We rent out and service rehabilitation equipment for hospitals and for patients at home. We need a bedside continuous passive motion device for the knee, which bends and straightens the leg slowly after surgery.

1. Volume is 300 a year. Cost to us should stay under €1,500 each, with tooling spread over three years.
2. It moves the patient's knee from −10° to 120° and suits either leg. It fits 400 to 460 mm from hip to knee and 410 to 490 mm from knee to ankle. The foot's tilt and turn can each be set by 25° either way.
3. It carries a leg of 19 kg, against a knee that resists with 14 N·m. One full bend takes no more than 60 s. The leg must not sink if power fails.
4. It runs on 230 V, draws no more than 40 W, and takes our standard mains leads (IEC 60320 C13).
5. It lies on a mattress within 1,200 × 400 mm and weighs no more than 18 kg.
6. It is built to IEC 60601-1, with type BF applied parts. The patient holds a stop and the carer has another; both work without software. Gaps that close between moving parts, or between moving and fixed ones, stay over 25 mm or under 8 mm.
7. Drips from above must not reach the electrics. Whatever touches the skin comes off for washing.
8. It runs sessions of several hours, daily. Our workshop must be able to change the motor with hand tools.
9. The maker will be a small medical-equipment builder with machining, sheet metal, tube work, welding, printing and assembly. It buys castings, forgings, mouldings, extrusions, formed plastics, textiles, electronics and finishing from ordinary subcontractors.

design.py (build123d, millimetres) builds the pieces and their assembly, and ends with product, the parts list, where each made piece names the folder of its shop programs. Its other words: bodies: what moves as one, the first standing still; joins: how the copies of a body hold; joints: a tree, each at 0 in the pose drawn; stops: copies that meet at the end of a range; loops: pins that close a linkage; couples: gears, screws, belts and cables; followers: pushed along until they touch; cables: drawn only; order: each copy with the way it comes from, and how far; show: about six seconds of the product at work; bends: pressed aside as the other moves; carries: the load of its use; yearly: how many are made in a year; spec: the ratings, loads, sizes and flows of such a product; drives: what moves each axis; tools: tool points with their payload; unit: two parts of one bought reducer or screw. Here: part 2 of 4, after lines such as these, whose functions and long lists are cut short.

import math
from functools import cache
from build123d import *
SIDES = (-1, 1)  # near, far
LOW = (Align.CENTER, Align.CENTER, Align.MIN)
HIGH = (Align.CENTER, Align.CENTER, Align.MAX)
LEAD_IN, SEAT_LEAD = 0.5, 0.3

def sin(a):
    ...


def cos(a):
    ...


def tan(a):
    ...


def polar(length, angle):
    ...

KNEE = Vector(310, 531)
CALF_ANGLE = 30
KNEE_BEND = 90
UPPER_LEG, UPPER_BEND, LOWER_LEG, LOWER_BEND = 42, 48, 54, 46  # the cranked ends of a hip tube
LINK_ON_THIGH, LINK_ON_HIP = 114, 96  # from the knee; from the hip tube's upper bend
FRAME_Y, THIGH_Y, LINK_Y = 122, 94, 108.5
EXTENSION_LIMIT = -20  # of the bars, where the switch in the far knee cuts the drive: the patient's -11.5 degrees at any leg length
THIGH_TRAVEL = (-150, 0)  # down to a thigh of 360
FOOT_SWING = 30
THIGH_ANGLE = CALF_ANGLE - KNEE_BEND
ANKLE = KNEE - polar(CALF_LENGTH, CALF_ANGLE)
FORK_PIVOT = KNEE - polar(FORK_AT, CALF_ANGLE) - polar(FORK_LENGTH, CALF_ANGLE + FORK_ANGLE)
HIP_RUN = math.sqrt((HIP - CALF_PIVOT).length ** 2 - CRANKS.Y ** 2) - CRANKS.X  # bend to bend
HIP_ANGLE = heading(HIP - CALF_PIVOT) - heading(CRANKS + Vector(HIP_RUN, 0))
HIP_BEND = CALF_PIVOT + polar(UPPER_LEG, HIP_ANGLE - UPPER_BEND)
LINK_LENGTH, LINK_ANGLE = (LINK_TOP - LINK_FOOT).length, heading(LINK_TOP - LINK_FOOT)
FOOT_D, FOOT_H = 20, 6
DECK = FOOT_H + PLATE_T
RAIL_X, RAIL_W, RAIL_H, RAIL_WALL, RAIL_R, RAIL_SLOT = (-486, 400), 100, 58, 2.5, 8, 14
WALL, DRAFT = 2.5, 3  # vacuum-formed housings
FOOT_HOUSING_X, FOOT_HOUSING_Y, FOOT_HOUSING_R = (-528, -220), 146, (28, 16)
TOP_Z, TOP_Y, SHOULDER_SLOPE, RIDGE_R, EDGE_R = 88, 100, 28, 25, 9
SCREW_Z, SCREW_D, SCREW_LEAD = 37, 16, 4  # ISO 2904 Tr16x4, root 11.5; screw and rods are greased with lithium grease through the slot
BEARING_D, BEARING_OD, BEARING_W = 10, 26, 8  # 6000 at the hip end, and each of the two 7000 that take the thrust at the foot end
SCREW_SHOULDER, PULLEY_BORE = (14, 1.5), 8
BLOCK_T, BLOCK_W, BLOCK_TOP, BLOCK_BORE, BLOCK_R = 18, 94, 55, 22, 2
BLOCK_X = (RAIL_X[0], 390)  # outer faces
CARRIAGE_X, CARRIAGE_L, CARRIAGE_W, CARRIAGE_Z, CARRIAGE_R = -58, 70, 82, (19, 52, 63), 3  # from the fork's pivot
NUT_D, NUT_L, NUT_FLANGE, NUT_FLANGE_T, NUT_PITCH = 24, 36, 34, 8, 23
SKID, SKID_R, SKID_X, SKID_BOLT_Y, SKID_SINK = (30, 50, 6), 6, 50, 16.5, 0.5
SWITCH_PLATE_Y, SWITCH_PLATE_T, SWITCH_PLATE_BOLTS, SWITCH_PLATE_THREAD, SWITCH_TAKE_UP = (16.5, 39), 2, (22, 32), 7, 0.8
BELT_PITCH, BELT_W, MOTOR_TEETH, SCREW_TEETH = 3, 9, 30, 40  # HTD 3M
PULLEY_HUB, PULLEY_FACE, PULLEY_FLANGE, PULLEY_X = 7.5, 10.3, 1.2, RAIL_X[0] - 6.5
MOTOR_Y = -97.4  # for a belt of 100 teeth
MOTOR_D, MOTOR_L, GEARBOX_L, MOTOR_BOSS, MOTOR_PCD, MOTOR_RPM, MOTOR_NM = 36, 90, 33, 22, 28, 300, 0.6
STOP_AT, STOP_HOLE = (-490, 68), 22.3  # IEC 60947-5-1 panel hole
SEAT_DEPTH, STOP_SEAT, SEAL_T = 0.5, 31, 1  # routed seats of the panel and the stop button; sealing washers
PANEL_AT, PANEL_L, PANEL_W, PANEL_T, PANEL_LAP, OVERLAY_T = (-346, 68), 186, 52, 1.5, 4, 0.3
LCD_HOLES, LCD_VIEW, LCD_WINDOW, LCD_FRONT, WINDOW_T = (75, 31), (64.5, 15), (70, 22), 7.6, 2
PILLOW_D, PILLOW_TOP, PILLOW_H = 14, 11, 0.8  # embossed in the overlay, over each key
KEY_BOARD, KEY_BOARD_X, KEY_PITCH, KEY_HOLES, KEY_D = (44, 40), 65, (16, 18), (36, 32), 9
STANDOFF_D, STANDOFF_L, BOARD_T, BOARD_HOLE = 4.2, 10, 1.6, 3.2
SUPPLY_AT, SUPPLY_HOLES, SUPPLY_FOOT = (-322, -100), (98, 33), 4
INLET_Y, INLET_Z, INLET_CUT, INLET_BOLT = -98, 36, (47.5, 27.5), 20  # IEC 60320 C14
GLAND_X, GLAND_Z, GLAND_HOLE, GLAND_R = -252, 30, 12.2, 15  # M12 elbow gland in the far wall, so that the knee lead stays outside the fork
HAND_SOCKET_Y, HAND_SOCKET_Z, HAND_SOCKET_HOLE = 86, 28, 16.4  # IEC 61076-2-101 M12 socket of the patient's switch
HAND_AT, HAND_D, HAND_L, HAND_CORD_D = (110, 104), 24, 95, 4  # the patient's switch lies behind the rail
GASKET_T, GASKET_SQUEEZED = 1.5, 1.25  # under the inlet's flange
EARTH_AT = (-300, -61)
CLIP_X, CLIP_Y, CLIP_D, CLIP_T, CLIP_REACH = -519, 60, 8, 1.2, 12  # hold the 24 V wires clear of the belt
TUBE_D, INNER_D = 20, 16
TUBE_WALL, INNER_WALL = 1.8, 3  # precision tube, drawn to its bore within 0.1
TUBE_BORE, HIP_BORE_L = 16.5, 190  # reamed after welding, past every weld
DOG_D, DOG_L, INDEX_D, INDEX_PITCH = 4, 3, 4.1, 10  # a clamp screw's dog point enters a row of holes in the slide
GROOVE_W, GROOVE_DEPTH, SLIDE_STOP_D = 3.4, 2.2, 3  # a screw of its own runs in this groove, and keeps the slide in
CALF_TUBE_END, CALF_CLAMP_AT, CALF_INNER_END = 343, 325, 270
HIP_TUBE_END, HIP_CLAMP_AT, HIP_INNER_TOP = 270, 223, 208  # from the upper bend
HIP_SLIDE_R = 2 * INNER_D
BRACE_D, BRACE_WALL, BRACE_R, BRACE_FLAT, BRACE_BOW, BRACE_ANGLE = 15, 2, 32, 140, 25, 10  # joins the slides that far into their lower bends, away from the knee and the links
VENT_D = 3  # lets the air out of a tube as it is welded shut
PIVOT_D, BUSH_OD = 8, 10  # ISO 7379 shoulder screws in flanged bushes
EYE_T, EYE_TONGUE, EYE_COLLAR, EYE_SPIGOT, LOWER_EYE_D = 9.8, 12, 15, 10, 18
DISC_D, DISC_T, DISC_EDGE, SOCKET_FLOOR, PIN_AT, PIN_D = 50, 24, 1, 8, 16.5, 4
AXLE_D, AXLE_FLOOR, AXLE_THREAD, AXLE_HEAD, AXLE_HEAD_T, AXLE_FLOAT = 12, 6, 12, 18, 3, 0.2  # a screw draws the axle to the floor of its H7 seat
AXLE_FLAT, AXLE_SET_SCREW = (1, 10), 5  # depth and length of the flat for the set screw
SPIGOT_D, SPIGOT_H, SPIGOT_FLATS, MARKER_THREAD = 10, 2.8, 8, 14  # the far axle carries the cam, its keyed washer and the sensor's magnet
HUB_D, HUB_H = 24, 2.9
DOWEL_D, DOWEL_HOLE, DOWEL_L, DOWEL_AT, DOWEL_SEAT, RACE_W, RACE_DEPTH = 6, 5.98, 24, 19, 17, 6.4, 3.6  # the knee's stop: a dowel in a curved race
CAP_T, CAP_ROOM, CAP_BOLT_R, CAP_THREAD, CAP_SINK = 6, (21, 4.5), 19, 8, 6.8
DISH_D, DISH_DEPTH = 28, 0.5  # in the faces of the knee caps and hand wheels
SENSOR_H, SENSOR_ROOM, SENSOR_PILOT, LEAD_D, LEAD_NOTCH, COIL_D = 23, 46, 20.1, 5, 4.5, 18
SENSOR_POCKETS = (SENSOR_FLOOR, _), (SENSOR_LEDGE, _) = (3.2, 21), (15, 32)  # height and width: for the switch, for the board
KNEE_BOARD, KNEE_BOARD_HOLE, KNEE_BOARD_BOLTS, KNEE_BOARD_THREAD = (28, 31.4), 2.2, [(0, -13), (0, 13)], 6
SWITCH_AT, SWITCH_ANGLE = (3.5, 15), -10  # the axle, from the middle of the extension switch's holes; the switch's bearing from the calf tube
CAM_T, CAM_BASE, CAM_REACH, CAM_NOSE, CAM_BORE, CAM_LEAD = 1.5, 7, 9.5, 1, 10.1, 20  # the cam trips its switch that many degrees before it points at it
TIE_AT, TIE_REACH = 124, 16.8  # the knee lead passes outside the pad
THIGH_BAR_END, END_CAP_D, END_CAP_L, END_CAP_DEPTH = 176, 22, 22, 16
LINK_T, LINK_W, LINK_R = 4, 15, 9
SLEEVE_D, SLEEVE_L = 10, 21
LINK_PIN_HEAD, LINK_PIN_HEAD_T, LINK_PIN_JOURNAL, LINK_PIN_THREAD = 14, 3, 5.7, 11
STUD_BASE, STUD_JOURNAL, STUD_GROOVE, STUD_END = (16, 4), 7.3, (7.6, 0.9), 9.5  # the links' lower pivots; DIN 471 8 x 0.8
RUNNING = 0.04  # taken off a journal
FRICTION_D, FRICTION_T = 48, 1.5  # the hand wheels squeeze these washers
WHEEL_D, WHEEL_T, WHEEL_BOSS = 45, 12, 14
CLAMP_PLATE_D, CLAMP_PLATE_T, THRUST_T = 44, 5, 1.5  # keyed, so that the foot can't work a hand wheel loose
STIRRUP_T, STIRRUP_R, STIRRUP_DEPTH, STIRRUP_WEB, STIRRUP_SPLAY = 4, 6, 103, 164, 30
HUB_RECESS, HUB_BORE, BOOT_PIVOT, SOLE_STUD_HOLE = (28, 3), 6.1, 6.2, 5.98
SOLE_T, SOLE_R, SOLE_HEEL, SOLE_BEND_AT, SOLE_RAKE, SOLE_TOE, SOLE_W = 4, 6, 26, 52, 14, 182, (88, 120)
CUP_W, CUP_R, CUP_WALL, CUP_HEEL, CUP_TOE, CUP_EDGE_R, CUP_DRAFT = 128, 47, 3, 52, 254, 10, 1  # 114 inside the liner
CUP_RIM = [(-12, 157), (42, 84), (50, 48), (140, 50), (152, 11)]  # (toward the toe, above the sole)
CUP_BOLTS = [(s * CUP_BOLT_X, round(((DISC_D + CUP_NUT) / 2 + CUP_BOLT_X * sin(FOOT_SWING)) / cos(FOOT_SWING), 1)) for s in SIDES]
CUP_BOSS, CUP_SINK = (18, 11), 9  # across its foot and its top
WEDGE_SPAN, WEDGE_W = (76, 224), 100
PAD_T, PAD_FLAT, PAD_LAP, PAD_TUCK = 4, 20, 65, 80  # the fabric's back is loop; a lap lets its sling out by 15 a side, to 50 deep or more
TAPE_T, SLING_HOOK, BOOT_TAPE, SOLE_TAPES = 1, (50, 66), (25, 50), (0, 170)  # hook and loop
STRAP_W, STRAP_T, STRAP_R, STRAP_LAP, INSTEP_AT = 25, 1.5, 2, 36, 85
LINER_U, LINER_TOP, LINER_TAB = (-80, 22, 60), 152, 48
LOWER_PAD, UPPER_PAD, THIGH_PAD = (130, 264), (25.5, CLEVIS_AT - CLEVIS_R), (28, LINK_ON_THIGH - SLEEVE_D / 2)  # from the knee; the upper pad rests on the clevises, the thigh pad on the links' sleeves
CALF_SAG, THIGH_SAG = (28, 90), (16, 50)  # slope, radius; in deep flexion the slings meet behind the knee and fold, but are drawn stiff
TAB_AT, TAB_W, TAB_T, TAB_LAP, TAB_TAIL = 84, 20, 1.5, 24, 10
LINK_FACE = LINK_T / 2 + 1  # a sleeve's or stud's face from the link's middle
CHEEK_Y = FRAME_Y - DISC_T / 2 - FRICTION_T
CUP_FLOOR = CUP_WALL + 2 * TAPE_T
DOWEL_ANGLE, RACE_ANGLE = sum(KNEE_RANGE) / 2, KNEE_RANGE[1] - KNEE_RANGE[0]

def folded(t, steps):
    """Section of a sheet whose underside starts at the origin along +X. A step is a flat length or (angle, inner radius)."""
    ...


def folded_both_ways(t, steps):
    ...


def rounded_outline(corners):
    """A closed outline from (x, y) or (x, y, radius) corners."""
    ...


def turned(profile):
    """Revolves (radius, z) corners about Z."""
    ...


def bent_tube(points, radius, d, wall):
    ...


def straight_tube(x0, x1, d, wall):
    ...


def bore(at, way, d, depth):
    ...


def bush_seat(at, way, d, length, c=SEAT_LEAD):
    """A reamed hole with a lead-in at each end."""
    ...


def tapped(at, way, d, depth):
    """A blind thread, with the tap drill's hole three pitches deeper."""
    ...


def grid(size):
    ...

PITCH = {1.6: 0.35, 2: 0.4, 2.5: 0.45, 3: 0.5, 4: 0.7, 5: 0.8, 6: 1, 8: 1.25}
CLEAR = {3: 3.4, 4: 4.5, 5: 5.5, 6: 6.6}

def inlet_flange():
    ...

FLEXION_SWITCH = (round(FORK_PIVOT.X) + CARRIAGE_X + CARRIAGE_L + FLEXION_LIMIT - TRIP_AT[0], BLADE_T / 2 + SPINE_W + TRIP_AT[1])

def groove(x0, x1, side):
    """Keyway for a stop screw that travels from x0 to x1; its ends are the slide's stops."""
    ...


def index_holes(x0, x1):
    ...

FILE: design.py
HIP_TUBE_PATH = [polar(EYE_COLLAR - UPPER_LEG, -UPPER_BEND), Vector(0, 0), Vector(HIP_TUBE_END, 0)]
HIP_SLIDE_PATH = [Vector(HIP_INNER_TOP, 0), Vector(HIP_RUN, 0), Vector(HIP_RUN, 0) + polar(LOWER_LEG - EYE_COLLAR, -LOWER_BEND)]
HIP_GROOVE = [HIP_CLAMP_AT - t for t in reversed(THIGH_TRAVEL)]


def make_near_hip_tube():
    """X runs down the tube from its bend, Z outward."""
    with BuildPart() as tube:
        add(bent_tube(HIP_TUBE_PATH, 2 * TUBE_D, TUBE_D, TUBE_WALL))
        add(bore((HIP_TUBE_END, 0, 0), (-1, 0, 0), TUBE_BORE, HIP_BORE_L), mode=Mode.SUBTRACT)
        add(bore((HIP_CLAMP_AT, 0, 0), (0, -1, 0), SLIDE_STOP_D, TUBE_D), mode=Mode.SUBTRACT)
        add(bore((HIP_CLAMP_AT, 0, 0), (0, 0, 1), CLEAR[6], TUBE_D), mode=Mode.SUBTRACT)
    return tube.part


def make_far_hip_tube():
    with BuildPart() as tube:
        add(mirror(make_near_hip_tube(), Plane.XY, mode=Mode.PRIVATE))
    return tube.part


def make_hip_slide():
    """Drilled right through, so that it fits either hip tube."""
    with BuildPart() as tube:
        add(bent_tube(HIP_SLIDE_PATH, HIP_SLIDE_R, INNER_D, INNER_WALL))
        add(groove(*HIP_GROOVE, (0, -1, 0)), mode=Mode.SUBTRACT)
        with Locations(*[(x, 0) for x in index_holes(*HIP_GROOVE)]):
            Hole(INDEX_D / 2)
    return tube.part


BRACE_COPE, BRACE_BACK = INNER_D + 0.5, 4  # its ends aim behind the cope's middle, so that they meet the slides there
BRACE_PATH = [Vector(-FRAME_Y, -BRACE_BACK), Vector(-BRACE_FLAT / 2, BRACE_BOW), Vector(BRACE_FLAT / 2, BRACE_BOW), Vector(FRAME_Y, -BRACE_BACK)]
BRACE_AT = Vector(HIP_RUN - HIP_SLIDE_R * tan(LOWER_BEND / 2), -HIP_SLIDE_R) + polar(HIP_SLIDE_R, 90 - BRACE_ANGLE)


def make_brace():
    """X runs across, Y along the slides. It bows away from the hip housing, to leave room for a finger."""
    with BuildPart() as brace:
        add(bent_tube(BRACE_PATH, BRACE_R, BRACE_D, BRACE_WALL))
        add([bore((s * FRAME_Y, -BRACE_D, 0), (0, 1, 0), BRACE_COPE, 2 * BRACE_D) for s in SIDES], mode=Mode.SUBTRACT)
        add(bore((0, BRACE_BOW, 0), (0, 0, -1), VENT_D, BRACE_D), mode=Mode.SUBTRACT)
    return brace.part


def disc(socket):
    """A hinge half about Z, with a socket along +X in which a tube is pinned."""
    r, z = DISC_D / 2, DISC_T / 2
    with BuildPart() as part:
        add(turned([(0, -z), (r - DISC_EDGE, -z), (r, DISC_EDGE - z), (r, z - DISC_EDGE), (r - DISC_EDGE, z), (0, z)]))
        add(bore((SOCKET_FLOOR, 0, 0), (1, 0, 0), socket + 0.1, r), mode=Mode.SUBTRACT)
        with Locations((PIN_AT, 0)):
            Hole(PIN_D / 2)
    return part.part


def swing_slot(radius, middle, swing, pin, width):
    """A stop pin swings in it by that angle."""
    arc = swing - math.degrees((width - pin) / radius)
    with BuildSketch() as slot:
        SlotArc(CenterArc((0, 0), radius, middle - arc / 2, arc, mode=Mode.PRIVATE), width)
    return slot.sketch


def knee_race():
    return swing_slot(DOWEL_AT, 180, RACE_ANGLE, DOWEL_D, RACE_W)


def make_calf_disc():
    with BuildPart() as part:
        add(disc(TUBE_D))
        add(bush_seat((0, 0, -DISC_T / 2), (0, 0, 1), AXLE_D + 2, DISC_T), mode=Mode.SUBTRACT)
        add([tapped((0, s * CAP_BOLT_R, DISC_T / 2), (0, 0, -1), 3, CAP_THREAD) for s in SIDES], mode=Mode.SUBTRACT)
        with BuildSketch(Plane.XY.offset(-DISC_T / 2)):
            add(knee_race())
        extrude(amount=RACE_DEPTH, mode=Mode.SUBTRACT)
    return part.part


DOWEL_SEATS = [polar(DOWEL_AT, s * DOWEL_ANGLE) for s in SIDES]
AXLE_Z, HUB_TOP, AXLE_SINK = AXLE_FLOOR - DISC_T / 2, DISC_T / 2 + HUB_H, 13.5
AXLE_SEAT = [(AXLE_D / 2 + SEAT_LEAD, HUB_TOP), (AXLE_D / 2, HUB_TOP - SEAT_LEAD), (AXLE_D / 2, AXLE_Z)]


def make_thigh_disc():
    """The axle's deep seat takes the sling's inward pull on the bar. There is a seat for the stop dowel of either side."""
    with BuildPart() as part:
        add([disc(INNER_D), bore((0, 0, HUB_TOP), (0, 0, -1), HUB_D, HUB_H)])
        add(turned([(0, HUB_TOP), *AXLE_SEAT, (0, AXLE_Z)]), mode=Mode.SUBTRACT)
        with Locations(-Plane.XY.offset(-DISC_T / 2)):
            CounterSinkHole(CLEAR[6] / 2, AXLE_SINK / 2, counter_sink_angle=90)
        add(bore((0, 0, 0), (-1, 0, 0), AXLE_SET_SCREW, DISC_D), mode=Mode.SUBTRACT)
        add([bore((p.X, p.Y, DISC_T / 2), (0, 0, -1), DOWEL_HOLE, DOWEL_SEAT + 1) for p in DOWEL_SEATS], mode=Mode.SUBTRACT)
    return part.part


AXLE_R, AXLE_JOURNAL = (AXLE_D - 0.02) / 2, HUB_TOP - AXLE_Z + DISC_T + 2 + AXLE_FLOAT
AXLE_TOP = AXLE_JOURNAL + AXLE_HEAD_T


def pin_profile(head, head_t, d, journal, m, thread):
    """A shouldered pin: its shoulder is z = 0, its thread points down and ends in a relief."""
    r, root, relief = (d - RUNNING) / 2, m / 2 - 0.75 * PITCH[m], 2 * PITCH[m]
    return [(0, -thread), (root, -thread), (m / 2, 0.75 * PITCH[m] - thread), (m / 2, -relief), (root, -relief), (root, 0), (r - 0.3, 0), (r, 0.3), (r, journal),
            (head / 2, journal), (head / 2, journal + head_t - LEAD_IN), (head / 2 - LEAD_IN, journal + head_t), (0, journal + head_t)]


AXLE_SHANK = [(AXLE_R - LEAD_IN, 0), (AXLE_R, LEAD_IN), (AXLE_R, AXLE_JOURNAL), (AXLE_HEAD / 2, AXLE_JOURNAL)]
AXLE_EDGE = [(AXLE_HEAD / 2, AXLE_TOP - LEAD_IN), (AXLE_HEAD / 2 - LEAD_IN, AXLE_TOP)]
AXLE_SPIGOT = [(SPIGOT_D / 2, AXLE_TOP), (SPIGOT_D / 2, AXLE_TOP + SPIGOT_H)]
LINK_PIN_PROFILE = pin_profile(LINK_PIN_HEAD, LINK_PIN_HEAD_T, PIVOT_D, LINK_PIN_JOURNAL, 6, LINK_PIN_THREAD)


def knee_axle(crown):
    """One diameter from the seat's floor to the head, with no neck where it is bent."""
    with BuildPart() as axle:
        add(turned([(0, 0), *AXLE_SHANK, *crown, (0, crown[-1][1])]))
        add(tapped((0, 0, 0), (0, 0, 1), 6, AXLE_THREAD), mode=Mode.SUBTRACT)
        with Locations((-AXLE_D / 2, 0)):
            Box(2 * AXLE_FLAT[0], AXLE_D, AXLE_FLAT[1], align=LOW, mode=Mode.SUBTRACT)
    return axle.part


def make_knee_axle():
    return knee_axle(AXLE_EDGE)


def make_sensor_axle():
    with BuildPart() as axle:
        add(knee_axle(AXLE_EDGE + AXLE_SPIGOT))
        add(tapped((0, 0, AXLE_TOP + SPIGOT_H), (0, 0, -1), 6, MARKER_THREAD), mode=Mode.SUBTRACT)
        with Locations(*[(s * (SPIGOT_FLATS / 2 + 1), 0, AXLE_TOP) for s in SIDES]):
            Box(2, SPIGOT_D, SPIGOT_H, align=LOW, mode=Mode.SUBTRACT)
    return axle.part


LINK_PIN_FLATS = 12


def make_link_pin():
    with BuildPart() as pin:
        add(turned(LINK_PIN_PROFILE))
        with Locations(*[(s * (LINK_PIN_FLATS / 2 + 2), 0, LINK_PIN_JOURNAL) for s in SIDES]):
            Box(4, LINK_PIN_HEAD, LINK_PIN_HEAD_T, align=LOW, mode=Mode.SUBTRACT)
    return pin.part


STUD_R = (PIVOT_D - RUNNING) / 2
STUD_PROFILE = [(STUD_R - LEAD_IN, STUD_END), (STUD_R, STUD_END - LEAD_IN), (STUD_R, 0), (STUD_BASE[0] / 2, 0), (STUD_BASE[0] / 2, -STUD_BASE[1])]
STUD_SADDLE = FRAME_Y - LINK_Y - LINK_FACE  # the hip tube's axis, under the stud's shoulder


def make_link_stud():
    """Welded on the outside of a hip tube, whose bore so stays free for the slide."""
    with BuildPart() as stud:
        add(turned([(0, STUD_END), *STUD_PROFILE, (0, -STUD_BASE[1])]))
        with BuildSketch(Plane.XY.offset(STUD_JOURNAL)):
            Circle(PIVOT_D)
            Circle(STUD_GROOVE[0] / 2, mode=Mode.SUBTRACT)
        extrude(amount=STUD_GROOVE[1], mode=Mode.SUBTRACT)
        add(bore((-TUBE_D, 0, -STUD_SADDLE), (1, 0, 0), TUBE_D, 2 * TUBE_D), mode=Mode.SUBTRACT)
    return stud.part


CAP_EDGE = 2


def make_knee_cap():
    r = DISC_D / 2
    with BuildPart() as cap:
        add(turned([(CAP_ROOM[0] / 2, 0), (r, 0), (r, CAP_T, CAP_EDGE), (0, CAP_T), (0, CAP_ROOM[1]), (CAP_ROOM[0] / 2, CAP_ROOM[1])]))
        add(bore((0, 0, CAP_T), (0, 0, -1), DISH_D, DISH_DEPTH), mode=Mode.SUBTRACT)
        with Locations(*[(0, s * CAP_BOLT_R, CAP_T) for s in SIDES]):
            CounterSinkHole(CLEAR[3] / 2, CAP_SINK / 2, counter_sink_angle=90)
    return cap.part


def sensor_pocket(width):
    with BuildSketch() as pocket:
        Circle(SENSOR_ROOM / 2)
        Rectangle(SENSOR_ROOM + 2, width, mode=Mode.INTERSECT)
        fillet([v for v in pocket.vertices() if abs(v.Y) > 1], 3.2)
    return pocket.sketch


def switch_place():
    """Of the extension switch in the sensor housing; its lever's hinge lies toward the side from which the cam comes."""
    along = polar(1, SWITCH_ANGLE - 90)
    return Plane(polar(SWITCH_AT[1], SWITCH_ANGLE) - along * SWITCH_AT[0] + Vector(0, 0, SENSOR_FLOOR + SWITCH_T), along, (0, 0, -1)).location


def switch_bolts():
    return [(p.X, p.Y) for s in SIDES for p in [(switch_place() * Pos(s * SWITCH_PITCH / 2, 0)).position]]


def make_sensor_housing():
    # Centred on the far knee's bush. It holds the extension switch and the angle sensor, and the cap squeezes their lead in the notch
    with BuildPart() as housing:
        Cylinder(DISC_D / 2, SENSOR_H, align=LOW)
        for z, width in SENSOR_POCKETS:
            with BuildSketch(Plane.XY.offset(z)):
                add(sensor_pocket(width))
            extrude(amount=SENSOR_H, mode=Mode.SUBTRACT)
        with Locations((DISC_D / 2, 0, SENSOR_H - LEAD_NOTCH)):
            Box(12, LEAD_D, LEAD_NOTCH, align=LOW, mode=Mode.SUBTRACT)
        for d, places in ((SENSOR_PILOT, [(0, 0)]), (1.6, switch_bolts()), (CLEAR[3], [(0, s * CAP_BOLT_R) for s in SIDES])):
            with Locations(*places):
                Hole(d / 2)
        add([tapped((x, y, SENSOR_LEDGE), (0, 0, -1), 2, KNEE_BOARD_THREAD) for x, y in KNEE_BOARD_BOLTS], mode=Mode.SUBTRACT)
    return housing.part


def make_limit_cam():
    """Turned until its switch trips at the limit, and then clamped by the magnet screw under the keyed washer."""
    with BuildPart() as cam:
        extrude(belt_outline(CAM_BASE, CAM_NOSE, CAM_REACH - CAM_NOSE), CAM_T, dir=(0, 0, 1))
        Hole(CAM_BORE / 2)
    return cam.part


def make_keyed_washer():
    """Sits on the spigot's flats, so that the magnet screw cannot drag the cam round as it is tightened."""
    with BuildSketch() as hole:
        Circle(SPIGOT_D / 2 + 0.1)
        Rectangle(SPIGOT_FLATS + 0.2, 2 * SPIGOT_D, mode=Mode.INTERSECT)
    with BuildPart() as washer:
        Cylinder(CAM_BASE, CAM_T, align=LOW)
        extrude(hole.sketch, CAM_T, mode=Mode.SUBTRACT)
    return washer.part


def make_thigh_bar():
    with BuildPart() as bar:
        add(straight_tube(SOCKET_FLOOR, THIGH_BAR_END, INNER_D, INNER_WALL))
        for x, d in ((PIN_AT, PIN_D), (LINK_ON_THIGH, SLEEVE_D)):
            with Locations((x, 0)):
                Hole(d / 2)
    return bar.part


def make_link_sleeve():
    with BuildPart() as sleeve:
        Cylinder(SLEEVE_D / 2 - 0.05, SLEEVE_L, align=LOW)
        chamfer(sleeve.edges().filter_by(GeomType.CIRCLE), 0.3)
        Hole(3)
    return sleeve.part


def make_link():
    with BuildPart() as link:
        with BuildSketch():
            with Locations((LINK_LENGTH / 2, 0)):
                Rectangle(LINK_LENGTH, LINK_W)
            with Locations((0, 0), (LINK_LENGTH, 0)):
                Circle(LINK_R)
        extrude(amount=LINK_T / 2, both=True)
        add([bush_seat((x, 0, -LINK_T / 2), (0, 0, 1), BUSH_OD, LINK_T) for x in (0, LINK_LENGTH)], mode=Mode.SUBTRACT)
    return link.part

# ================================================================ boot: X across, Y toward the toe, Z up the leg
def make_ankle_hub():
    with BuildPart() as hub:
        add(disc(INNER_D))
        with Locations((0, 0, DISC_T / 2)):
            CounterBoreHole(HUB_BORE / 2, HUB_RECESS[0] / 2, HUB_RECESS[1])
    return hub.part


def make_friction_washer():
    with BuildPart() as washer:
        Cylinder(FRICTION_D / 2, FRICTION_T, align=LOW)
        Hole(3.25)
        with Locations((PIN_AT, 0)):
            Hole(PIN_D / 2 + 0.1)
    return washer.part


def make_clamp_plate():
    """The nut of an ankle's hand wheel; the ankle pin keys it to the hub."""
    with BuildPart() as plate:
        Cylinder(CLAMP_PLATE_D / 2, CLAMP_PLATE_T, align=LOW)
        Hole(3)
        with Locations((PIN_AT, 0)):
            Hole(PIN_D / 2 + 0.15)
    return plate.part


def make_thrust_plate():
    """Lies under the sole's hand wheel; the cup's screws key it to the footplate."""
    r, (x, y) = CLAMP_PLATE_D / 2, CUP_BOLTS[1]
    with BuildPart() as plate:
        with BuildSketch():
            add(rounded_outline([(-r, -r, r - 3), (r, -r, r - 3), (x + 6, y + 6, 5), (-x - 6, y + 6, 5)]))
            Circle(BOOT_PIVOT / 2, mode=Mode.SUBTRACT)
            with Locations(*CUP_BOLTS):
                Circle(2.15, mode=Mode.SUBTRACT)
        extrude(amount=THRUST_T)
    return plate.part


def stop_slot(angle):
    return swing_slot(PIN_AT, angle, 2 * FOOT_SWING, PIN_D, PIN_D + 0.4)


def stirrup_steps():
    r = STIRRUP_R + STIRRUP_T
    splay = (CHEEK_Y - STIRRUP_WEB / 2 - r) / cos(STIRRUP_SPLAY)
    return [STIRRUP_WEB / 2, (STIRRUP_SPLAY, STIRRUP_R), splay, (90 - STIRRUP_SPLAY, STIRRUP_R), STIRRUP_DEPTH + DISC_D / 2 - r - splay * sin(STIRRUP_SPLAY)]


def make_stirrup():
    with BuildPart() as stirrup:
        with BuildSketch(Plane.XZ):
            add(folded_both_ways(STIRRUP_T, stirrup_steps()))
        extrude(amount=DISC_D / 2, both=True)
        with BuildSketch(Plane.YZ):
            with Locations((0, STIRRUP_DEPTH)):
                Rectangle(DISC_D, DISC_D, align=(Align.CENTER, Align.MIN))
                Circle(DISC_D / 2, mode=Mode.SUBTRACT)
                Circle(BOOT_PIVOT / 2)
                add(stop_slot(90))
        extrude(amount=FRAME_Y, both=True, mode=Mode.SUBTRACT)
        with BuildSketch():
            Circle(BOOT_PIVOT / 2)
        extrude(amount=STIRRUP_T, mode=Mode.SUBTRACT)
    return stirrup.part


SOLE_STEPS = [SOLE_HEEL + SOLE_BEND_AT, (-SOLE_RAKE, SOLE_R), SOLE_TOE]


def sole_toe():
    """The raked part of the footplate, drawn from the end of its bend."""
    return rounded_outline([(-SOLE_W[0] / 2, 0), (SOLE_W[0] / 2, 0), (SOLE_W[1] / 2, 25, 30), (SOLE_W[1] / 2, SOLE_TOE, 10), (-SOLE_W[1] / 2, SOLE_TOE, 10), (-SOLE_W[1] / 2, 25, 30)])


def sole_heel():
    return rounded_outline([(-SOLE_W[0] / 2, -SOLE_HEEL, 18), (SOLE_W[0] / 2, -SOLE_HEEL, 18), (SOLE_W[0] / 2, SOLE_BEND_AT), (-SOLE_W[0] / 2, SOLE_BEND_AT)])


RAKE = Plane((0, SOLE_BEND_AT + SOLE_R * sin(SOLE_RAKE), SOLE_R * (cos(SOLE_RAKE) - 1)), x_dir=(1, 0, 0), z_dir=(0, sin(SOLE_RAKE), cos(SOLE_RAKE)))


def make_footplate():
    with BuildPart() as plate:
        extrude(sole_heel(), SOLE_T)
        with BuildSketch(Plane.YZ):
            with Locations((SOLE_BEND_AT, 0)):
                add(folded(SOLE_T, SOLE_STEPS[1:2]))
        extrude(amount=SOLE_W[0] / 2, both=True)
        with BuildSketch(RAKE):
            add(sole_toe())
        extrude(amount=SOLE_T)
        for d, places in ((SOLE_STUD_HOLE, [(0, 0)]), (4, CUP_BOLTS)):
            with Locations(*places):
                Hole(d / 2)
    return plate.part


def wedge_section():
    """Fills the rake between the footplate and the cup's sole; drawn as (Y, Z) from that sole."""
    apex = SOLE_BEND_AT + (SOLE_R + SOLE_T) * tan(SOLE_RAKE / 2)
    return [(WEDGE_SPAN[0], 0), *[(y, (apex - y) * tan(SOLE_RAKE)) for y in WEDGE_SPAN], (WEDGE_SPAN[1], 0)]


def make_toe_wedge():
    with BuildPart() as wedge:
        with BuildSketch(Plane.YZ):
            add(rounded_outline(wedge_section()))
        extrude(amount=WEDGE_W / 2, both=True)
    return wedge.part


def cup_plan(inset):
    with BuildSketch() as plan:
        with Locations((0, (CUP_TOE - CUP_HEEL) / 2)):
            RectangleRounded(CUP_W - 2 * inset, CUP_TOE + CUP_HEEL - 2 * inset, CUP_R - inset)
    return plan.sketch


def cup_form(inset):
    with BuildPart() as form:
        with BuildSketch(Plane.XY.offset(inset)):
            add(cup_plan(inset))
        extrude(amount=170, taper=-CUP_DRAFT)
        fillet(form.edges().group_by(Axis.Z)[0], CUP_EDGE_R - inset)
    return form.part


def under_rim(margin=40):
    """All that lies below the cup's rim, which is the mould's parting."""
    heel, toe = -CUP_HEEL - margin, CUP_TOE + margin
    with BuildPart() as block:
        with BuildSketch(Plane.YZ):
            add(rounded_outline([(heel, -margin), (toe, -margin), (toe, CUP_RIM[-1][1]), *[(y, z, 14) for y, z in reversed(CUP_RIM)], (heel, CUP_RIM[0][1])]))
        extrude(amount=CUP_W / 2 + margin, both=True)
    return block.part


def cup_bosses():
    return [Solid.make_cone(CUP_BOSS[0] / 2, CUP_BOSS[1] / 2, CUP_FLOOR - CUP_WALL, Plane((x, y, CUP_WALL))) for x, y in CUP_BOLTS]


def cup_holes():
    r, sink = CLEAR[4] / 2, CUP_SINK / 2
    return [Pos(x, y) * turned([(0, 0), (r - 0.1, 0), (r, CUP_FLOOR - sink + r), (sink, CUP_FLOOR), (0, CUP_FLOOR)]) for x, y in CUP_BOLTS]


def make_heel_cup():
    with BuildPart() as cup:
        add(cup_form(0))
        add(cup_form(CUP_WALL), mode=Mode.SUBTRACT)
        add(under_rim(), mode=Mode.INTERSECT)
        add(cup_bosses())
        add(cup_holes(), mode=Mode.SUBTRACT)
    return cup.part


def make_sole_pad():
    with BuildPart() as pad:
        extrude(cup_plan(CUP_EDGE_R), PAD_T)
    return pad.part


LINER_BACK = CUP_HEEL - CUP_WALL
LINER_STEPS = [CUP_W / 2 - CUP_R, (90, CUP_R - CUP_WALL - PAD_T), LINER_TOP + CUP_HEEL - CUP_R]


def liner_flap():
    """One flap of the liner as (up the leg, toward the toe), from the end of the heel's curve."""
    low, instep, cuff = LINER_U
    root = CUP_R - CUP_HEEL
    return [(cuff, root), (cuff, LINER_TAB, 4), (instep + 8, LINER_TAB, 6), (instep + 6, 70, 20), (instep, LINER_TOP, 42), (low, LINER_TOP, 8), (low, root)]


def make_boot_liner():
    """Wraps the heel; two straps of hook tape draw its flaps over the instep and the ankle. Y is up the leg, Z toward the toe."""
    with BuildPart() as liner:
        with BuildSketch(Plane.XZ):
            with Locations((0, -LINER_BACK)):
                add(folded_both_ways(PAD_T, LINER_STEPS))
        extrude(amount=100, both=True)
        with BuildSketch(Plane.YZ):
            add(rounded_outline([(LINER_U[0], -CUP_HEEL), (LINER_U[2], -CUP_HEEL), *liner_flap()[1:-1]]))
        extrude(amount=CUP_W, both=True, mode=Mode.INTERSECT)
    return liner.part


def sling_steps(y, d, slope, radius):
    """Half a pad: it sags between two tubes, goes round one, and hooks to its own underside. Also gives its depth under the tubes' axes, and the place of its hook tape."""
    r, mid = d / 2, d / 2 + PAD_T / 2
    run = (y - mid * sin(slope) - PAD_FLAT / 2 - (radius + PAD_T / 2) * sin(slope)) / cos(slope)
    tuck = (r - PAD_T / 2 - TAPE_T + mid * cos(PAD_TUCK) - 1.5 * PAD_T * (1 - cos(PAD_TUCK))) / sin(PAD_TUCK)
    depth = PAD_T / 2 + (radius + PAD_T / 2) * (1 - cos(slope)) + run * sin(slope) - mid * cos(slope)
    end = (mid + 1.5 * PAD_T) * sin(PAD_TUCK) + tuck * cos(PAD_TUCK) + PAD_LAP
    hook = Pos(y, 0, depth) * Rot(0, -slope, 0) * Pos(SLING_HOOK[0] / 2 - end, 0, r - TAPE_T)
    return [PAD_FLAT / 2, (slope, radius), run, (-180 - PAD_TUCK, r), tuck, (PAD_TUCK, PAD_T), PAD_LAP], depth, hook


CALF_SLING, THIGH_SLING = sling_steps(FRAME_Y, TUBE_D, *CALF_SAG), sling_steps(THIGH_Y, INNER_D, *THIGH_SAG)


def pad(sling, span):
    with BuildPart() as part:
        with BuildSketch(Plane.XZ):
            add(folded_both_ways(PAD_T, sling[0]))
        extrude(amount=(span[1] - span[0]) / 2, both=True)
    return part.part


def make_lower_calf_pad():
    return pad(CALF_SLING, LOWER_PAD)


def make_upper_calf_pad():
    return pad(CALF_SLING, UPPER_PAD)


def make_thigh_pad():
    return pad(THIGH_SLING, THIGH_PAD)


WRAP_R = INNER_D / 2 + PAD_T
TAB_STEPS = [TAB_LAP, (-40, WRAP_R), 2, (100, 2), TAB_TAIL]


def make_pad_tab():
    """Pull tab of the thigh pad's hook and loop."""
    with BuildPart() as tab:
        with BuildSketch(Plane.XZ):
            add(folded(TAB_T, TAB_STEPS))
        extrude(amount=TAB_W / 2, both=True)
    return tab.part


# ================================================================ bought parts
def hexagon(flats, z0, z1):
    with BuildPart() as part:
        with BuildSketch(Plane.XY.offset(z0)):
            RegularPolygon(flats / 2, 6, major_radius=False)
        extrude(amount=z1 - z0)
    return part.part


def screw(d, length, head, key, top):
    tip = min(0.12 * d, 0.6)
    with BuildPart() as part:
        add(turned([(0, -length), (d / 2 - tip, -length), (d / 2, tip - length), *head, (0, top)]))
        add(hexagon(key, top - 0.5 * d * (0.7 if 0 < top < d else 1), top), mode=Mode.SUBTRACT)
    return part.part


@cache
def make_cap_screw(d, length):  # ISO 4762
    r, key = {1.6: (1.5, 1.5), 2: (1.9, 1.5), 3: (2.75, 2.5), 4: (3.5, 3), 5: (4.25, 4), 6: (5, 5)}[d]
    return screw(d, length, [(d / 2, 0), (r, 0), (r, 0.9 * d), (r - 0.1 * d, d)], key, d)


@cache
def make_button_screw(d, length):  # ISO 7380
    r, key = {2.5: (2.35, 1.5), 3: (2.85, 2), 4: (3.8, 2.5), 5: (4.75, 3), 6: (5.25, 4)}[d]
    return screw(d, length, [(d / 2, 0), (r, 0), (r, 0.08 * d), (0.9 * r, 0.22 * d), (0.7 * r, 0.42 * d), (0.45 * r, 0.55 * d)], key, 0.55 * d)


@cache
def make_countersunk_screw(d, length):  # ISO 10642
    return screw(d, length, [(d / 2, -0.62 * d), (1.12 * d, 0)], {3: 2, 4: 2.5, 6: 4}[d], 0)


def make_slide_stop():  # ISO 7045, M3 x 4
    with BuildPart() as part:
        add(turned([(0, -4), (1.15, -4), (1.5, -3.65), (1.5, 0), (2.8, 0), (2.8, 1.1), (1.6, 2.4), (0, 2.4)]))
        with Locations((0, 0, 2.4)):
            Box(2.8, 0.7, 3, mode=Mode.SUBTRACT)
            Box(0.7, 2.8, 3, mode=Mode.SUBTRACT)
    return part.part


def make_tapping_screw():
    with BuildPart() as part:
        add(turned([(0, -16), (0.4, -16), (2.1, -12.6), (2.1, 0), (4, 0), (4, 2), (2.6, 3.4), (0, 3.4)]))
        with Locations((0, 0, 3.4)):
            Box(4, 0.9, 3.4, mode=Mode.SUBTRACT)
            Box(0.9, 4, 3.4, mode=Mode.SUBTRACT)
    return part.part


@cache
def make_shoulder_screw(length):  # ISO 7379, 8 h8 shoulder, M6
    r = PIVOT_D / 2 - 0.01
    with BuildPart() as part:
        add(turned([(0, -11), (2.4, -11), (3, -10.4), (3, -2.6), (2.3, -2.6), (2.3, 0), (r, 0), (r, length), (6.5, length), (6.5, length + 5), (6, length + 5.5), (0, length + 5.5)]))
        add(hexagon(4, length + 2.2, length + 5.5), mode=Mode.SUBTRACT)
    return part.part


def make_nut(d, flats, height, collar=0):
    with BuildPart() as nut:
        add(hexagon(flats, 0, height))
        if collar:
            add(turned([(0, height), (0.47 * flats, height), (0.4 * flats, collar), (0, collar)]))
        Hole(d / 2)
    return nut.part


def make_ring(d, outside, height):
    return turned([(d / 2, 0), (outside / 2, 0), (outside / 2, height), (d / 2, height)])


@cache
def make_bush(d, length, flange):
    """Flanged plain bush; its flange seats at z = 0."""
    r, end = d / 2 + 0.02, 1 - length
    return turned([(r, end), (d / 2 + 0.7, end), (d / 2 + 1, end + 0.8), (d / 2 + 1, 0), (flange / 2, 0), (flange / 2, 1), (r, 1)])


def make_spring_pin(length):  # ISO 8752
    r = PIN_D / 2
    return turned([(r - 0.8, 0), (r - 0.8, -length), (r - 0.3, -length), (r, 0.75 - length), (r, -0.75), (r - 0.3, 0)])


def make_stud(d, length):  # self-clinching, with a flush head
    return turned([(0, 0), (d / 2, 0), (d / 2, length - 0.1 * d), (0.4 * d, length), (0, length)])


def make_dowel():  # ISO 8734
    r = DOWEL_D / 2
    return turned([(0, 0), (r - 0.32, 0), (r, 1.2), (r, DOWEL_L, 0.48), (0, DOWEL_L)])


def make_end_cap():
    r, hole = END_CAP_D / 2, INNER_D / 2 - 0.25  # stretched over the tube
    return turned([(hole + LEAD_IN, 0), (r - 1, 0), (r, 1), (r, END_CAP_L, 6), (0, END_CAP_L), (0, END_CAP_DEPTH), (hole, END_CAP_DEPTH), (hole, LEAD_IN)])


def make_wire_clip():
    """Nylon P-clip, drawn as screwed shut; the wires run along Y."""
    r = CLIP_D / 2 + CLIP_T
    with BuildPart() as clip:
        with BuildSketch(Plane.XZ):
            Rectangle(CLIP_REACH + 5, 2 * CLIP_T, align=Align.MIN)
            with Locations((0, r)):
                Circle(r)
                Circle(CLIP_D / 2, mode=Mode.SUBTRACT)
        extrude(amount=5, both=True)
        fillet(clip.edges().filter_by(Axis.Z).group_by(Axis.X)[-1], 4)
        with Locations((CLIP_REACH, 0)):
            Hole(2.2)
    return clip.part


def make_rubber_foot():
    return turned([(2.15, 0), (2.15, -3), (4.3, -3), (4.3, -FOOT_H), (FOOT_D / 2 - 1.5, -FOOT_H, 1), (FOOT_D / 2, 0)])


def make_hand_wheel(boss, stud=0):
    """Knurled, with an M6 stud, or else tapped M6; it bears with its boss at z = 0."""
    with BuildPart() as wheel:
        with BuildSketch(Plane.XY.offset(boss)):
            Circle(WHEEL_D / 2)
            with PolarLocations(WHEEL_D / 2 + 0.3, 36):
                Circle(1, mode=Mode.SUBTRACT)
        extrude(amount=WHEEL_T)
        Cylinder(WHEEL_BOSS / 2, boss, align=LOW)
        add(bore((0, 0, boss + WHEEL_T), (0, 0, -1), DISH_D, DISH_DEPTH), mode=Mode.SUBTRACT)
        if stud:
            add(turned([(0, -stud), (2.4, -stud), (3, 0.6 - stud), (3, 0), (0, 0)]))
        else:
            Hole(3)
    return wheel.part


def make_tape(size):
    with BuildPart() as tape:
        Box(*size, TAPE_T, align=LOW)
    return tape.part


def make_boot_strap():
    """Hook tape, sewn to one flap of the liner; its other end grips the other flap."""
    with BuildPart() as strap:
        with BuildSketch(Plane.XZ):
            add(folded_both_ways(STRAP_T, [CUP_W / 2 - CUP_WALL - STRAP_R, (90, STRAP_R), STRAP_LAP]))
        extrude(amount=STRAP_W / 2, both=True)
    return strap.part


STUD_L = 15
CLAMP_Y = FRAME_Y + INNER_D / 2 - DOG_L + STUD_L
DOG_STUD = [(0, -STUD_L), (DOG_D / 2 - 0.4, -STUD_L), (DOG_D / 2, 0.4 - STUD_L), (DOG_D / 2, DOG_L - STUD_L), (2.4, DOG_L - STUD_L), (3, DOG_L + 0.6 - STUD_L), (3, 0)]


def make_clamp_knob():
    with BuildPart() as knob:
        add(turned([*DOG_STUD, (7, 0), (8, 8), (18, 10, 2), (18, 21, 3), (0, 23)]))
        with PolarLocations(19.2, 18):
            Cylinder(2, 60, mode=Mode.SUBTRACT)
    return knob.part


def make_clamp_lever():
    with BuildPart() as lever:
        for x, z, w, h in [(0, 10, 9, 7), (14, 12, 8, 6), (30, 15, 9, 6), (45, 17, 10, 5.6)]:
            with BuildSketch(Plane((x, 0, z), x_dir=(0, 1, 0), z_dir=(1, 0, 0))):
                Ellipse(w / 2, h / 2)
        loft()
        add(turned([*DOG_STUD, (5, 0), (5, 3), (7, 3), (6.2, 16, 1), (0, 16)]))
    return lever.part


SCREW_END = BLOCK_X[1] - BLOCK_X[0] + 1  # the floating bearing's outer face
PULLEY_W = PULLEY_FACE + 2 * PULLEY_FLANGE
PULLEY_L = PULLEY_W + PULLEY_HUB
SET_SCREW_AT = (PULLEY_W / 2, PULLEY_W + PULLEY_HUB / 2)  # between the motor pulley's teeth; in the screw pulley's hub


def make_lead_screw():
    """Rolled Tr16x4 with machined ends, their journals under the thread's root; z = 0 is the fixed bearing's outer face."""
    r, j, seat, (shoulder, relief) = SCREW_D / 2, BEARING_D / 2, PULLEY_BORE / 2, SCREW_SHOULDER
    nose, tip, near, far = PULLEY_X - RAIL_X[0], PULLEY_X - RAIL_X[0] - PULLEY_L, 2 * BEARING_W, SCREW_END - BEARING_W
    with BuildPart() as part:
        add(turned([(0, tip), (seat - LEAD_IN, tip), (seat, tip + LEAD_IN), (seat, nose), (j, nose), (j, near), (shoulder / 2, near), (shoulder / 2, near + relief),
                    (r, near + relief), (r, far - relief), (shoulder / 2, far - relief), (shoulder / 2, far), (j, far),
                    (j, SCREW_END), (4.8, SCREW_END), (4.8, SCREW_END + 1.1), (j, SCREW_END + 1.1), (j, SCREW_END + 2.5), (j - LEAD_IN, SCREW_END + 3), (0, SCREW_END + 3)]))
        with Locations((seat, 0, tip)):
            Box(2, 10, PULLEY_L - 0.5, align=LOW, mode=Mode.SUBTRACT)  # flat for the set screw
    return part.part


def make_lead_nut():
    with BuildPart() as nut:
        with BuildSketch():
            RectangleRounded(NUT_FLANGE, NUT_FLANGE, 4)
            with Locations(*grid((NUT_PITCH, NUT_PITCH))):
                Circle(CLEAR[4] / 2, mode=Mode.SUBTRACT)
        extrude(amount=-NUT_FLANGE_T)
        Cylinder(NUT_D / 2 - 0.03, NUT_L, align=LOW)
        Hole(SCREW_D / 2 + 0.05)
    return nut.part


def make_circlip(groove, outside, t):  # DIN 471
    with BuildPart() as clip:
        add(make_ring(groove, outside, t))
        with Locations((0, -outside / 2, 0)):
            Box(0.28 * groove, 6, 4, mode=Mode.SUBTRACT)
    return clip.part


def pitch_radius(teeth):
    return teeth * BELT_PITCH / (2 * math.pi)


def make_pulley(teeth, d, set_screw, set_screw_at, hub=0):
    """Its teeth lie next to the motor plate, so that the belt pulls close to the bearings."""
    r = pitch_radius(teeth) - 0.38
    with BuildPart() as pulley:
        with BuildSketch(Plane.XY.offset(PULLEY_FLANGE)):
            Circle(r)
            with PolarLocations(r - 0.3, teeth):
                Circle(0.98, mode=Mode.SUBTRACT)
        extrude(amount=PULLEY_FACE)
        with Locations((0, 0, 0), (0, 0, PULLEY_FLANGE + PULLEY_FACE)):
            Cylinder(round(r + 2), PULLEY_FLANGE, align=LOW)
        if hub:
            add(bore((0, 0, PULLEY_W), (0, 0, 1), hub, PULLEY_HUB))
        Hole(d / 2)
        add(bore((0, 0, set_screw_at), (1, 0, 0), set_screw, r + 1), mode=Mode.SUBTRACT)
    return pulley.part


def make_set_screw(d, length):  # ISO 4026
    with BuildPart() as part:
        add(turned([(0, -length), (0.38 * d, -length), (d / 2, 0.12 * d - length), (d / 2, 0), (0, 0)]))
        add(hexagon(d / 2, -2, 0), mode=Mode.SUBTRACT)
    return part.part


def belt_outline(r1, r2, span):
    """Round a circle at the origin and a smaller one along X."""
    a, far = math.degrees(math.acos((r1 - r2) / span)), Vector(span, 0)
    edges = [Edge.make_three_point_arc(polar(r1, a), (-r1, 0), polar(r1, -a)), Edge.make_three_point_arc(far + polar(r2, -a), far + polar(r2, 0), far + polar(r2, a))]
    return Face(Wire(edges + [Edge.make_line(polar(r1, s * a), far + polar(r2, s * a)) for s in SIDES]))


def make_belt():
    # Drawn without its teeth
    with BuildPart() as belt:
        for grow, mode in ((0.8, Mode.ADD), (-0.38, Mode.SUBTRACT)):
            extrude(belt_outline(pitch_radius(SCREW_TEETH) + grow, pitch_radius(MOTOR_TEETH) + grow, -MOTOR_Y), BELT_W / 2, both=True, mode=mode)
    return belt.part


def make_gearbox():
    with BuildPart() as box:
        Cylinder(MOTOR_D / 2, GEARBOX_L, align=HIGH)
        chamfer(box.edges(), 0.4)
        with BuildSketch(Plane.XY.offset(-8), Plane.XY.offset(2 - GEARBOX_L)):
            Circle(MOTOR_D / 2)
            Circle(MOTOR_D / 2 - 0.4, mode=Mode.SUBTRACT)
        extrude(amount=0.5, mode=Mode.SUBTRACT)  # joints of front cover, ring gear and motor flange
        Cylinder(MOTOR_BOSS / 2, 2.5, align=LOW)
        with PolarLocations(MOTOR_PCD / 2, 4, 45):
            Cylinder(1.5, 14, mode=Mode.SUBTRACT)
        Cylinder(4.1, 14, mode=Mode.SUBTRACT)
    return box.part


MOTOR_CAN, MOTOR_TAGS = 35.8, 11.8


def make_motor():
    can = MOTOR_L - GEARBOX_L
    with BuildPart() as motor:
        with Locations((0, 0, -GEARBOX_L)):
            Cylinder(MOTOR_CAN / 2, can, align=HIGH)
        fillet(motor.edges().group_by(Axis.Z)[0], MOTOR_CAN * 0.03)
        with Locations((0, 0, can * 0.45 - MOTOR_L)):
            Cylinder(MOTOR_CAN / 2 + 0.08, can * 0.6)  # flux ring
        with Locations((0, 0, -MOTOR_L)):
            Cylinder(MOTOR_CAN * 0.16, 2, align=HIGH)  # rear bearing
        with Locations(*[(s * MOTOR_TAGS, 0, -MOTOR_L - 2.5) for s in SIDES]):
            Box(0.5, MOTOR_CAN * 0.09, 7)
    return motor.part


ENCODER_D, ENCODER_L = 20, 11


def make_motor_encoder():
    return turned([(MOTOR_CAN * 0.16 + 0.1, 0), (ENCODER_D / 2, 0), (ENCODER_D / 2, ENCODER_L, 1), (0, ENCODER_L), (0, 2.2), (MOTOR_CAN * 0.16 + 0.1, 2.2)])


def make_motor_shaft():
    with BuildPart() as shaft:
        add(turned([(0, -7), (4, -7), (4, 19.6), (3.6, 20), (0, 20)]))
        with Locations((4, 0, 5)):
            Box(2, 8, 15, align=LOW, mode=Mode.SUBTRACT)
    return shaft.part


SWITCH_SIZE, SWITCH_FOOT, SWITCH_PITCH, SWITCH_TAGS, SWITCH_TAG_L = (12.8, 6.5), 1.5, 6.5, (-5.08, 0, 5.08), 3.5
SWITCH_T, SWITCH_HINGE, SWITCH_LIFT, SWITCH_PLUNGER, LEVER_L, LEVER_W = 5.8, (-5.4, 5.3, 2.9), 12.5, -1.5, 10.8, 3.2


def make_limit_switch():
    length, height = SWITCH_SIZE
    with BuildPart() as case:
        with Locations((0, height / 2 - SWITCH_FOOT)):
            Box(length, height, SWITCH_T, align=LOW)
        chamfer(case.edges().filter_by(Axis.Z), 0.4)
        with Locations(*[(s * SWITCH_PITCH / 2, 0) for s in SIDES]):
            Hole(1)
        with Locations((SWITCH_PLUNGER, height - SWITCH_FOOT - 1.4, SWITCH_T / 2)):
            Box(2.5, 2.8, 1.7, mode=Mode.SUBTRACT)  # the plunger's guide
        with Locations(SWITCH_HINGE):
            Cylinder(0.65, LEVER_W + 0.2, mode=Mode.SUBTRACT)
        with BuildSketch(Plane.XY.offset(SWITCH_T - 1.2)):
            with Locations((0, height / 2 - SWITCH_FOOT)):
                Rectangle(length, height)
                Rectangle(length - 0.4, height - 0.4, mode=Mode.SUBTRACT)
        extrude(amount=0.15, mode=Mode.SUBTRACT)  # joint of case and cover
    return case.part


def make_limit_lever():
    with BuildPart() as lever:
        with Locations(Location(SWITCH_HINGE, (0, 0, SWITCH_LIFT))):
            Cylinder(0.6, LEVER_W)
            with Locations((LEVER_L / 2, 0, 0)):
                Box(LEVER_L, 0.3, LEVER_W)
        add(bore((SWITCH_PLUNGER, 4, SWITCH_T / 2), (0, 1, 0), 1.6, 1.2 + (SWITCH_PLUNGER - SWITCH_HINGE[0]) * tan(SWITCH_LIFT)))  # plunger
    return lever.part


def make_limit_terminals():
    with BuildPart() as tabs:
        with Locations(*[(x, -SWITCH_FOOT - SWITCH_TAG_L / 2, SWITCH_T / 2) for x in SWITCH_TAGS]):
            Box(0.5, SWITCH_TAG_L, 1.2)
    return tabs.part


def make_magnet_screw():
    """A position marker: M6 x 12, with a diametric magnet potted in its flanged head."""
    with BuildPart() as part:
        add([turned([(0, -12), (2.4, -12), (3, -11.4), (3, 0), (6, 0), (6, 1), (0, 1)]), hexagon(10, 1, 4.5)])
    return part.part


def make_stop_body():
    return turned([(0, -13), (11, -13), (11, 0), (14.75, 0), (14.75, 9, 1.2), (9.1, 9), (9.1, 3), (0, 3)])


def make_stop_head():
    return turned([(0, 8), (9, 8), (9, 14), (15, 14, 1), (20, 31, 2), (19, 36, 3), (0, 38)])


def make_stop_contacts():
    with BuildPart() as contacts:
        with Locations((0, 0, -13)):
            Box(29.5, 29.5, 6, align=HIGH)
            Box(9.7, 38, 34, align=HIGH)
        with Locations(*[(0, s * 19, -39) for s in SIDES]):
            Box(4.5, 12, 4.5, mode=Mode.SUBTRACT)
    return contacts.part


SUPPLY_TERMINAL = (48.5, 4, 18)  # mains at +X, 24 V at -X


def make_supply():
    with BuildPart() as supply:
        Box(109, 52, SUPPLY_FOOT, align=LOW)
        Box(87, 52, 33.5, align=LOW)
        fillet(supply.edges().filter_by(Axis.Z).filter_by(lambda e: abs(e.center().X) > 50), 2)
        with Locations(*[(s * SUPPLY_TERMINAL[0], 0) for s in SIDES]):
            Box(10, 18, SUPPLY_TERMINAL[2], align=LOW)
        with Locations(*grid(SUPPLY_HOLES)):
            Hole(1.75)
    return supply.part


def make_inlet():
    w, h = INLET_CUT
    with BuildPart() as inlet:
        extrude(inlet_flange(), 3)
        with Locations(*[(0, s * INLET_BOLT, 3) for s in SIDES]):
            CounterSinkHole(CLEAR[3] / 2, CAP_SINK / 2, counter_sink_angle=90)
        with BuildSketch():
            RectangleRounded(w - 0.5, h - 0.7, 2.3)
        extrude(amount=-24)
        with BuildSketch(Plane.XY.offset(3)):
            with Locations(Location((13.5, 0), 90)):
                Polygon((-12.3, -8.3), (12.3, -8.3), (12.3, 3.3), (7.3, 8.3), (-7.3, 8.3), (-12.3, 3.3), align=None)
        extrude(amount=-16.5, mode=Mode.SUBTRACT)
        with Locations((15.5, -7, -14), (15.5, 7, -14), (11.5, 0, -14)):
            Box(4, 2, 15, align=LOW)  # pins
        with Locations((-14, 0, 3)):
            Wedge(12.6, 18, 0.1, 0, 0, 12.6, 2.6)  # rocker
        with Locations((-0.3, 0, 3)):
            Box(8, 24, 1)  # drawer of both fuses
        with Locations((-14, -4, -24), (-14, 4, -24), (11.5, 0, -24)):
            Box(4.8, 0.8, 16)
    return inlet.part


GLAND_BEND, GLAND_NUT = 3.5, 18


def make_gland():
    """An elbow: the lead leaves it along X."""
    mouth = Plane((GLAND_R, 0, GLAND_BEND + GLAND_R), z_dir=(1, 0, 0))
    with BuildPart() as gland:
        add([bore((0, 0, 0), (0, 0, -1), 12, 8), hexagon(15, 0, GLAND_BEND)])
        Hole(LEAD_D / 2 + 0.2)
        with BuildSketch(Plane.XY.offset(GLAND_BEND)):
            Circle(6)
            Circle(LEAD_D / 2 + 0.2, mode=Mode.SUBTRACT)
        revolve(axis=Axis((GLAND_R, 0, GLAND_BEND), (0, 1, 0)), revolution_arc=90)
        add(mouth * turned([(LEAD_D / 2 + 0.2, 0), (8.3, 0), (8.3, GLAND_NUT - 6), (6, GLAND_NUT), (LEAD_D / 2 + 0.2, GLAND_NUT)]))
    return gland.part


def make_hand_socket():
    # Its insert and contacts are drawn as one with the shell
    with BuildPart() as socket:
        add(turned([(0, -15), (8, -15), (8, 0), (10, 0), (10, 3.6), (9.6, 4), (6, 4), (6, -5), (4.2, -5), (4.2, 3.5), (0, 3.5)]))
        with Locations((0, 0, -15)):
            with PolarLocations(2.75, 4, 45):
                Cylinder(0.7, 4, align=HIGH)  # solder cups
    return socket.part


HAND_PLUG_L = 51


def make_hand_plug():
    """Its ring seats on the socket's flange at z = 0."""
    return turned([(0, 0.5), (4.35, 0.5), (4.35, -8.5), (5.6, -8.5), (6, -8.1), (6, 0), (10, 0), (10, 5.5), (9.5, 5.5), (9.5, HAND_PLUG_L - 10), (8.7, HAND_PLUG_L - 10), (8.7, HAND_PLUG_L, 2), (0, HAND_PLUG_L)])


def make_hand_switch():
    r = HAND_D / 2
    return turned([(0, 0), (4, 0), (5, 15), (r, 32, 20), (r, HAND_L, 3), (7.1, HAND_L), (7.1, HAND_L - 8), (0, HAND_L - 8)])


def make_hand_button():
    return turned([(0, HAND_L - 5), (7, HAND_L - 5), (7, HAND_L + 5, 2), (0, HAND_L + 5)])


def make_display():
    with BuildPart() as display:
        Box(80, 36, BOARD_T, align=HIGH)
        with Locations(*grid(LCD_HOLES)):
            Hole(1.3)
        Box(71.3, 24.3, LCD_FRONT, align=LOW)
        with Locations((-10, 8, -BOARD_T)):
            Box(42, 16, 5, align=HIGH)  # I2C adapter
    return display.part


def make_key():
    with BuildPart() as key:
        Box(12, 12, 3.6, align=LOW)
        add(turned([(0, 0), (KEY_D / 2, 0), (KEY_D / 2, STANDOFF_L + PILLOW_H, 1), (0, STANDOFF_L + PILLOW_H)]))
    return key.part


def make_cable_tie():
    """Holds the knee lead to the far calf tube; Z runs along the tube."""
    with BuildPart() as tie:
        for grow, mode in ((1, Mode.ADD), (0, Mode.SUBTRACT)):
            extrude(belt_outline(TUBE_D / 2 + grow, LEAD_D / 2 + grow, TIE_REACH), 1.8, both=True, mode=mode)
        with Locations((-TUBE_D / 2 - 2.5, 0)):
            Box(4, 6, 5)
    return tie.part


def make_earth_tag():
    with BuildPart() as tag:
        add(make_ring(4.3, 8, 0.8))
        with Locations((0, -7, 0)):
            Box(4, 8, 0.8, align=LOW)
        add(bore((0, -8, 2), (0, -1, 0), 4, 9))
    return tag.part


# ================================================================ places
def xyz(p, y=0):
    return Vector(p.X, y, p.Y)


def way(angle):
    return xyz(polar(1, angle))


def outward(p, angle, side, y):
    """X along angle in the side view, Z outward on that side, y from the middle."""
    return Plane(xyz(p, side * y), way(angle), (0, side, 0)).location


def inward(p, angle, side, y):
    return outward(p, angle, side, y) * Rot(180, 0, 0)


def upright(p, angle, y=0):
    """X along angle, Y square to it and up, Z toward the viewer."""
    return Plane(xyz(p, y), way(angle), (0, -1, 0)).location


def across(p, angle, y=0):
    """X across the machine, Z along angle."""
    return Plane(xyz(p, y), (0, 1, 0), way(angle)).location


def under(x, y, z=FOOT_H):
    return Pos(x, y, z) * Rot(180, 0, 0)


def on_screw(x, facing, y=0):
    """On the screw's axis with Y up; Z faces the hip (1) or the foot (-1)."""
    return Plane((x, y, SCREW_Z), (0, facing, 0), (facing, 0, 0)).location


def on_hip(s):
    return HIP_BEND + polar(s, HIP_ANGLE)


def pad_place(sling, span, angle, normal):
    return across(KNEE + polar(sum(span) / 2, angle) - polar(sling[1], normal), normal)

def end_wall(y, z):
    return Plane((FOOT_HOUSING_X[1] - (z - FOOT_H) * tan(DRAFT), y, z), (0, 1, 0), way(DRAFT)).location


TO_ANKLE = CALF_ANGLE + 180
BLOCKS = [on_screw(x, s) for x, s in zip(BLOCK_X, SIDES)]
CARRIAGE_END = FORK_PIVOT.X + CARRIAGE_X
MOTOR = on_screw(RAIL_X[0], -1, MOTOR_Y)
SKID_PLACE = under(CARRIAGE_END + SKID_X, 0, CARRIAGE_Z[0])
PULLEYS = [on_screw(PULLEY_X, -1, y) * Rot(0, 0, 90) for y in (MOTOR_Y, 0)]
PANEL = Pos(*PANEL_AT, TOP_Z - SEAT_DEPTH)
PANEL_BACK = PANEL * Pos(0, 0, PANEL_T - STANDOFF_L)
STOP = Pos(*STOP_AT, TOP_Z - SEAT_DEPTH)
FAR_WALL = Vector(0, cos(DRAFT), sin(DRAFT))
GLAND = Plane((GLAND_X, FOOT_HOUSING_Y - (GLAND_Z - FOOT_H) * tan(DRAFT), GLAND_Z), (1, 0, 0), FAR_WALL).location
HAND_SOCKET, INLET = end_wall(HAND_SOCKET_Y, HAND_SOCKET_Z), end_wall(INLET_Y, INLET_Z) * Pos(0, 0, GASKET_SQUEEZED)
HAND = Pos(*HAND_AT, HAND_D / 2) * Rot(0, 90, 0)
EARTH_TAG = Pos(*EARTH_AT, DECK) * Rot(0, 0, -90)
KNEES = [outward(KNEE, TO_ANKLE, s, FRAME_Y) for s in SIDES]
THIGHS = [outward(KNEE, THIGH_ANGLE, s, THIGH_Y) for s in SIDES]
ANKLES = [outward(ANKLE, CALF_ANGLE, s, FRAME_Y) for s in SIDES]
HIP_CLAMPS = [outward(on_hip(HIP_CLAMP_AT), HIP_ANGLE, s, FRAME_Y) for s in SIDES]
CALF_CLAMPS = [k * Pos(CALF_CLAMP_AT, 0) for k in KNEES]
SLIDE_STOPS = [*[p * under(0, 0, -TUBE_D / 2) for p in CALF_CLAMPS], *[across(on_hip(HIP_CLAMP_AT), HIP_ANGLE - 90, s * FRAME_Y) * Pos(0, 0, TUBE_D / 2) for s in SIDES]]
CAPS = [KNEES[0] * Pos(0, 0, DISC_T / 2), KNEES[1] * Pos(0, 0, DISC_T / 2 + SENSOR_H)]
SENSOR = KNEES[1] * Pos(0, 0, DISC_T / 2)
SWITCHES = [SENSOR * switch_place(), under(*FLEXION_SWITCH, BLOCK_TOP + SWITCH_PLATE_T + SWITCH_T)]
SENSOR_BOARD = SENSOR * under(0, 0, SENSOR_LEDGE + BOARD_T)  # its chip faces the magnet
CAM_Z = THIGH_Y + AXLE_Z + AXLE_TOP - FRAME_Y - DISC_T / 2
CAM = SENSOR * Pos(0, 0, CAM_Z) * Rot(0, 0, SWITCH_ANGLE + CAM_LEAD + KNEE_BEND - EXTENSION_LIMIT)
KEYED_WASHER = THIGHS[1] * Pos(0, 0, AXLE_Z + AXLE_TOP + CAM_T)
SOLE = across(ANKLE - polar(STIRRUP_DEPTH, CALF_ANGLE), CALF_ANGLE)
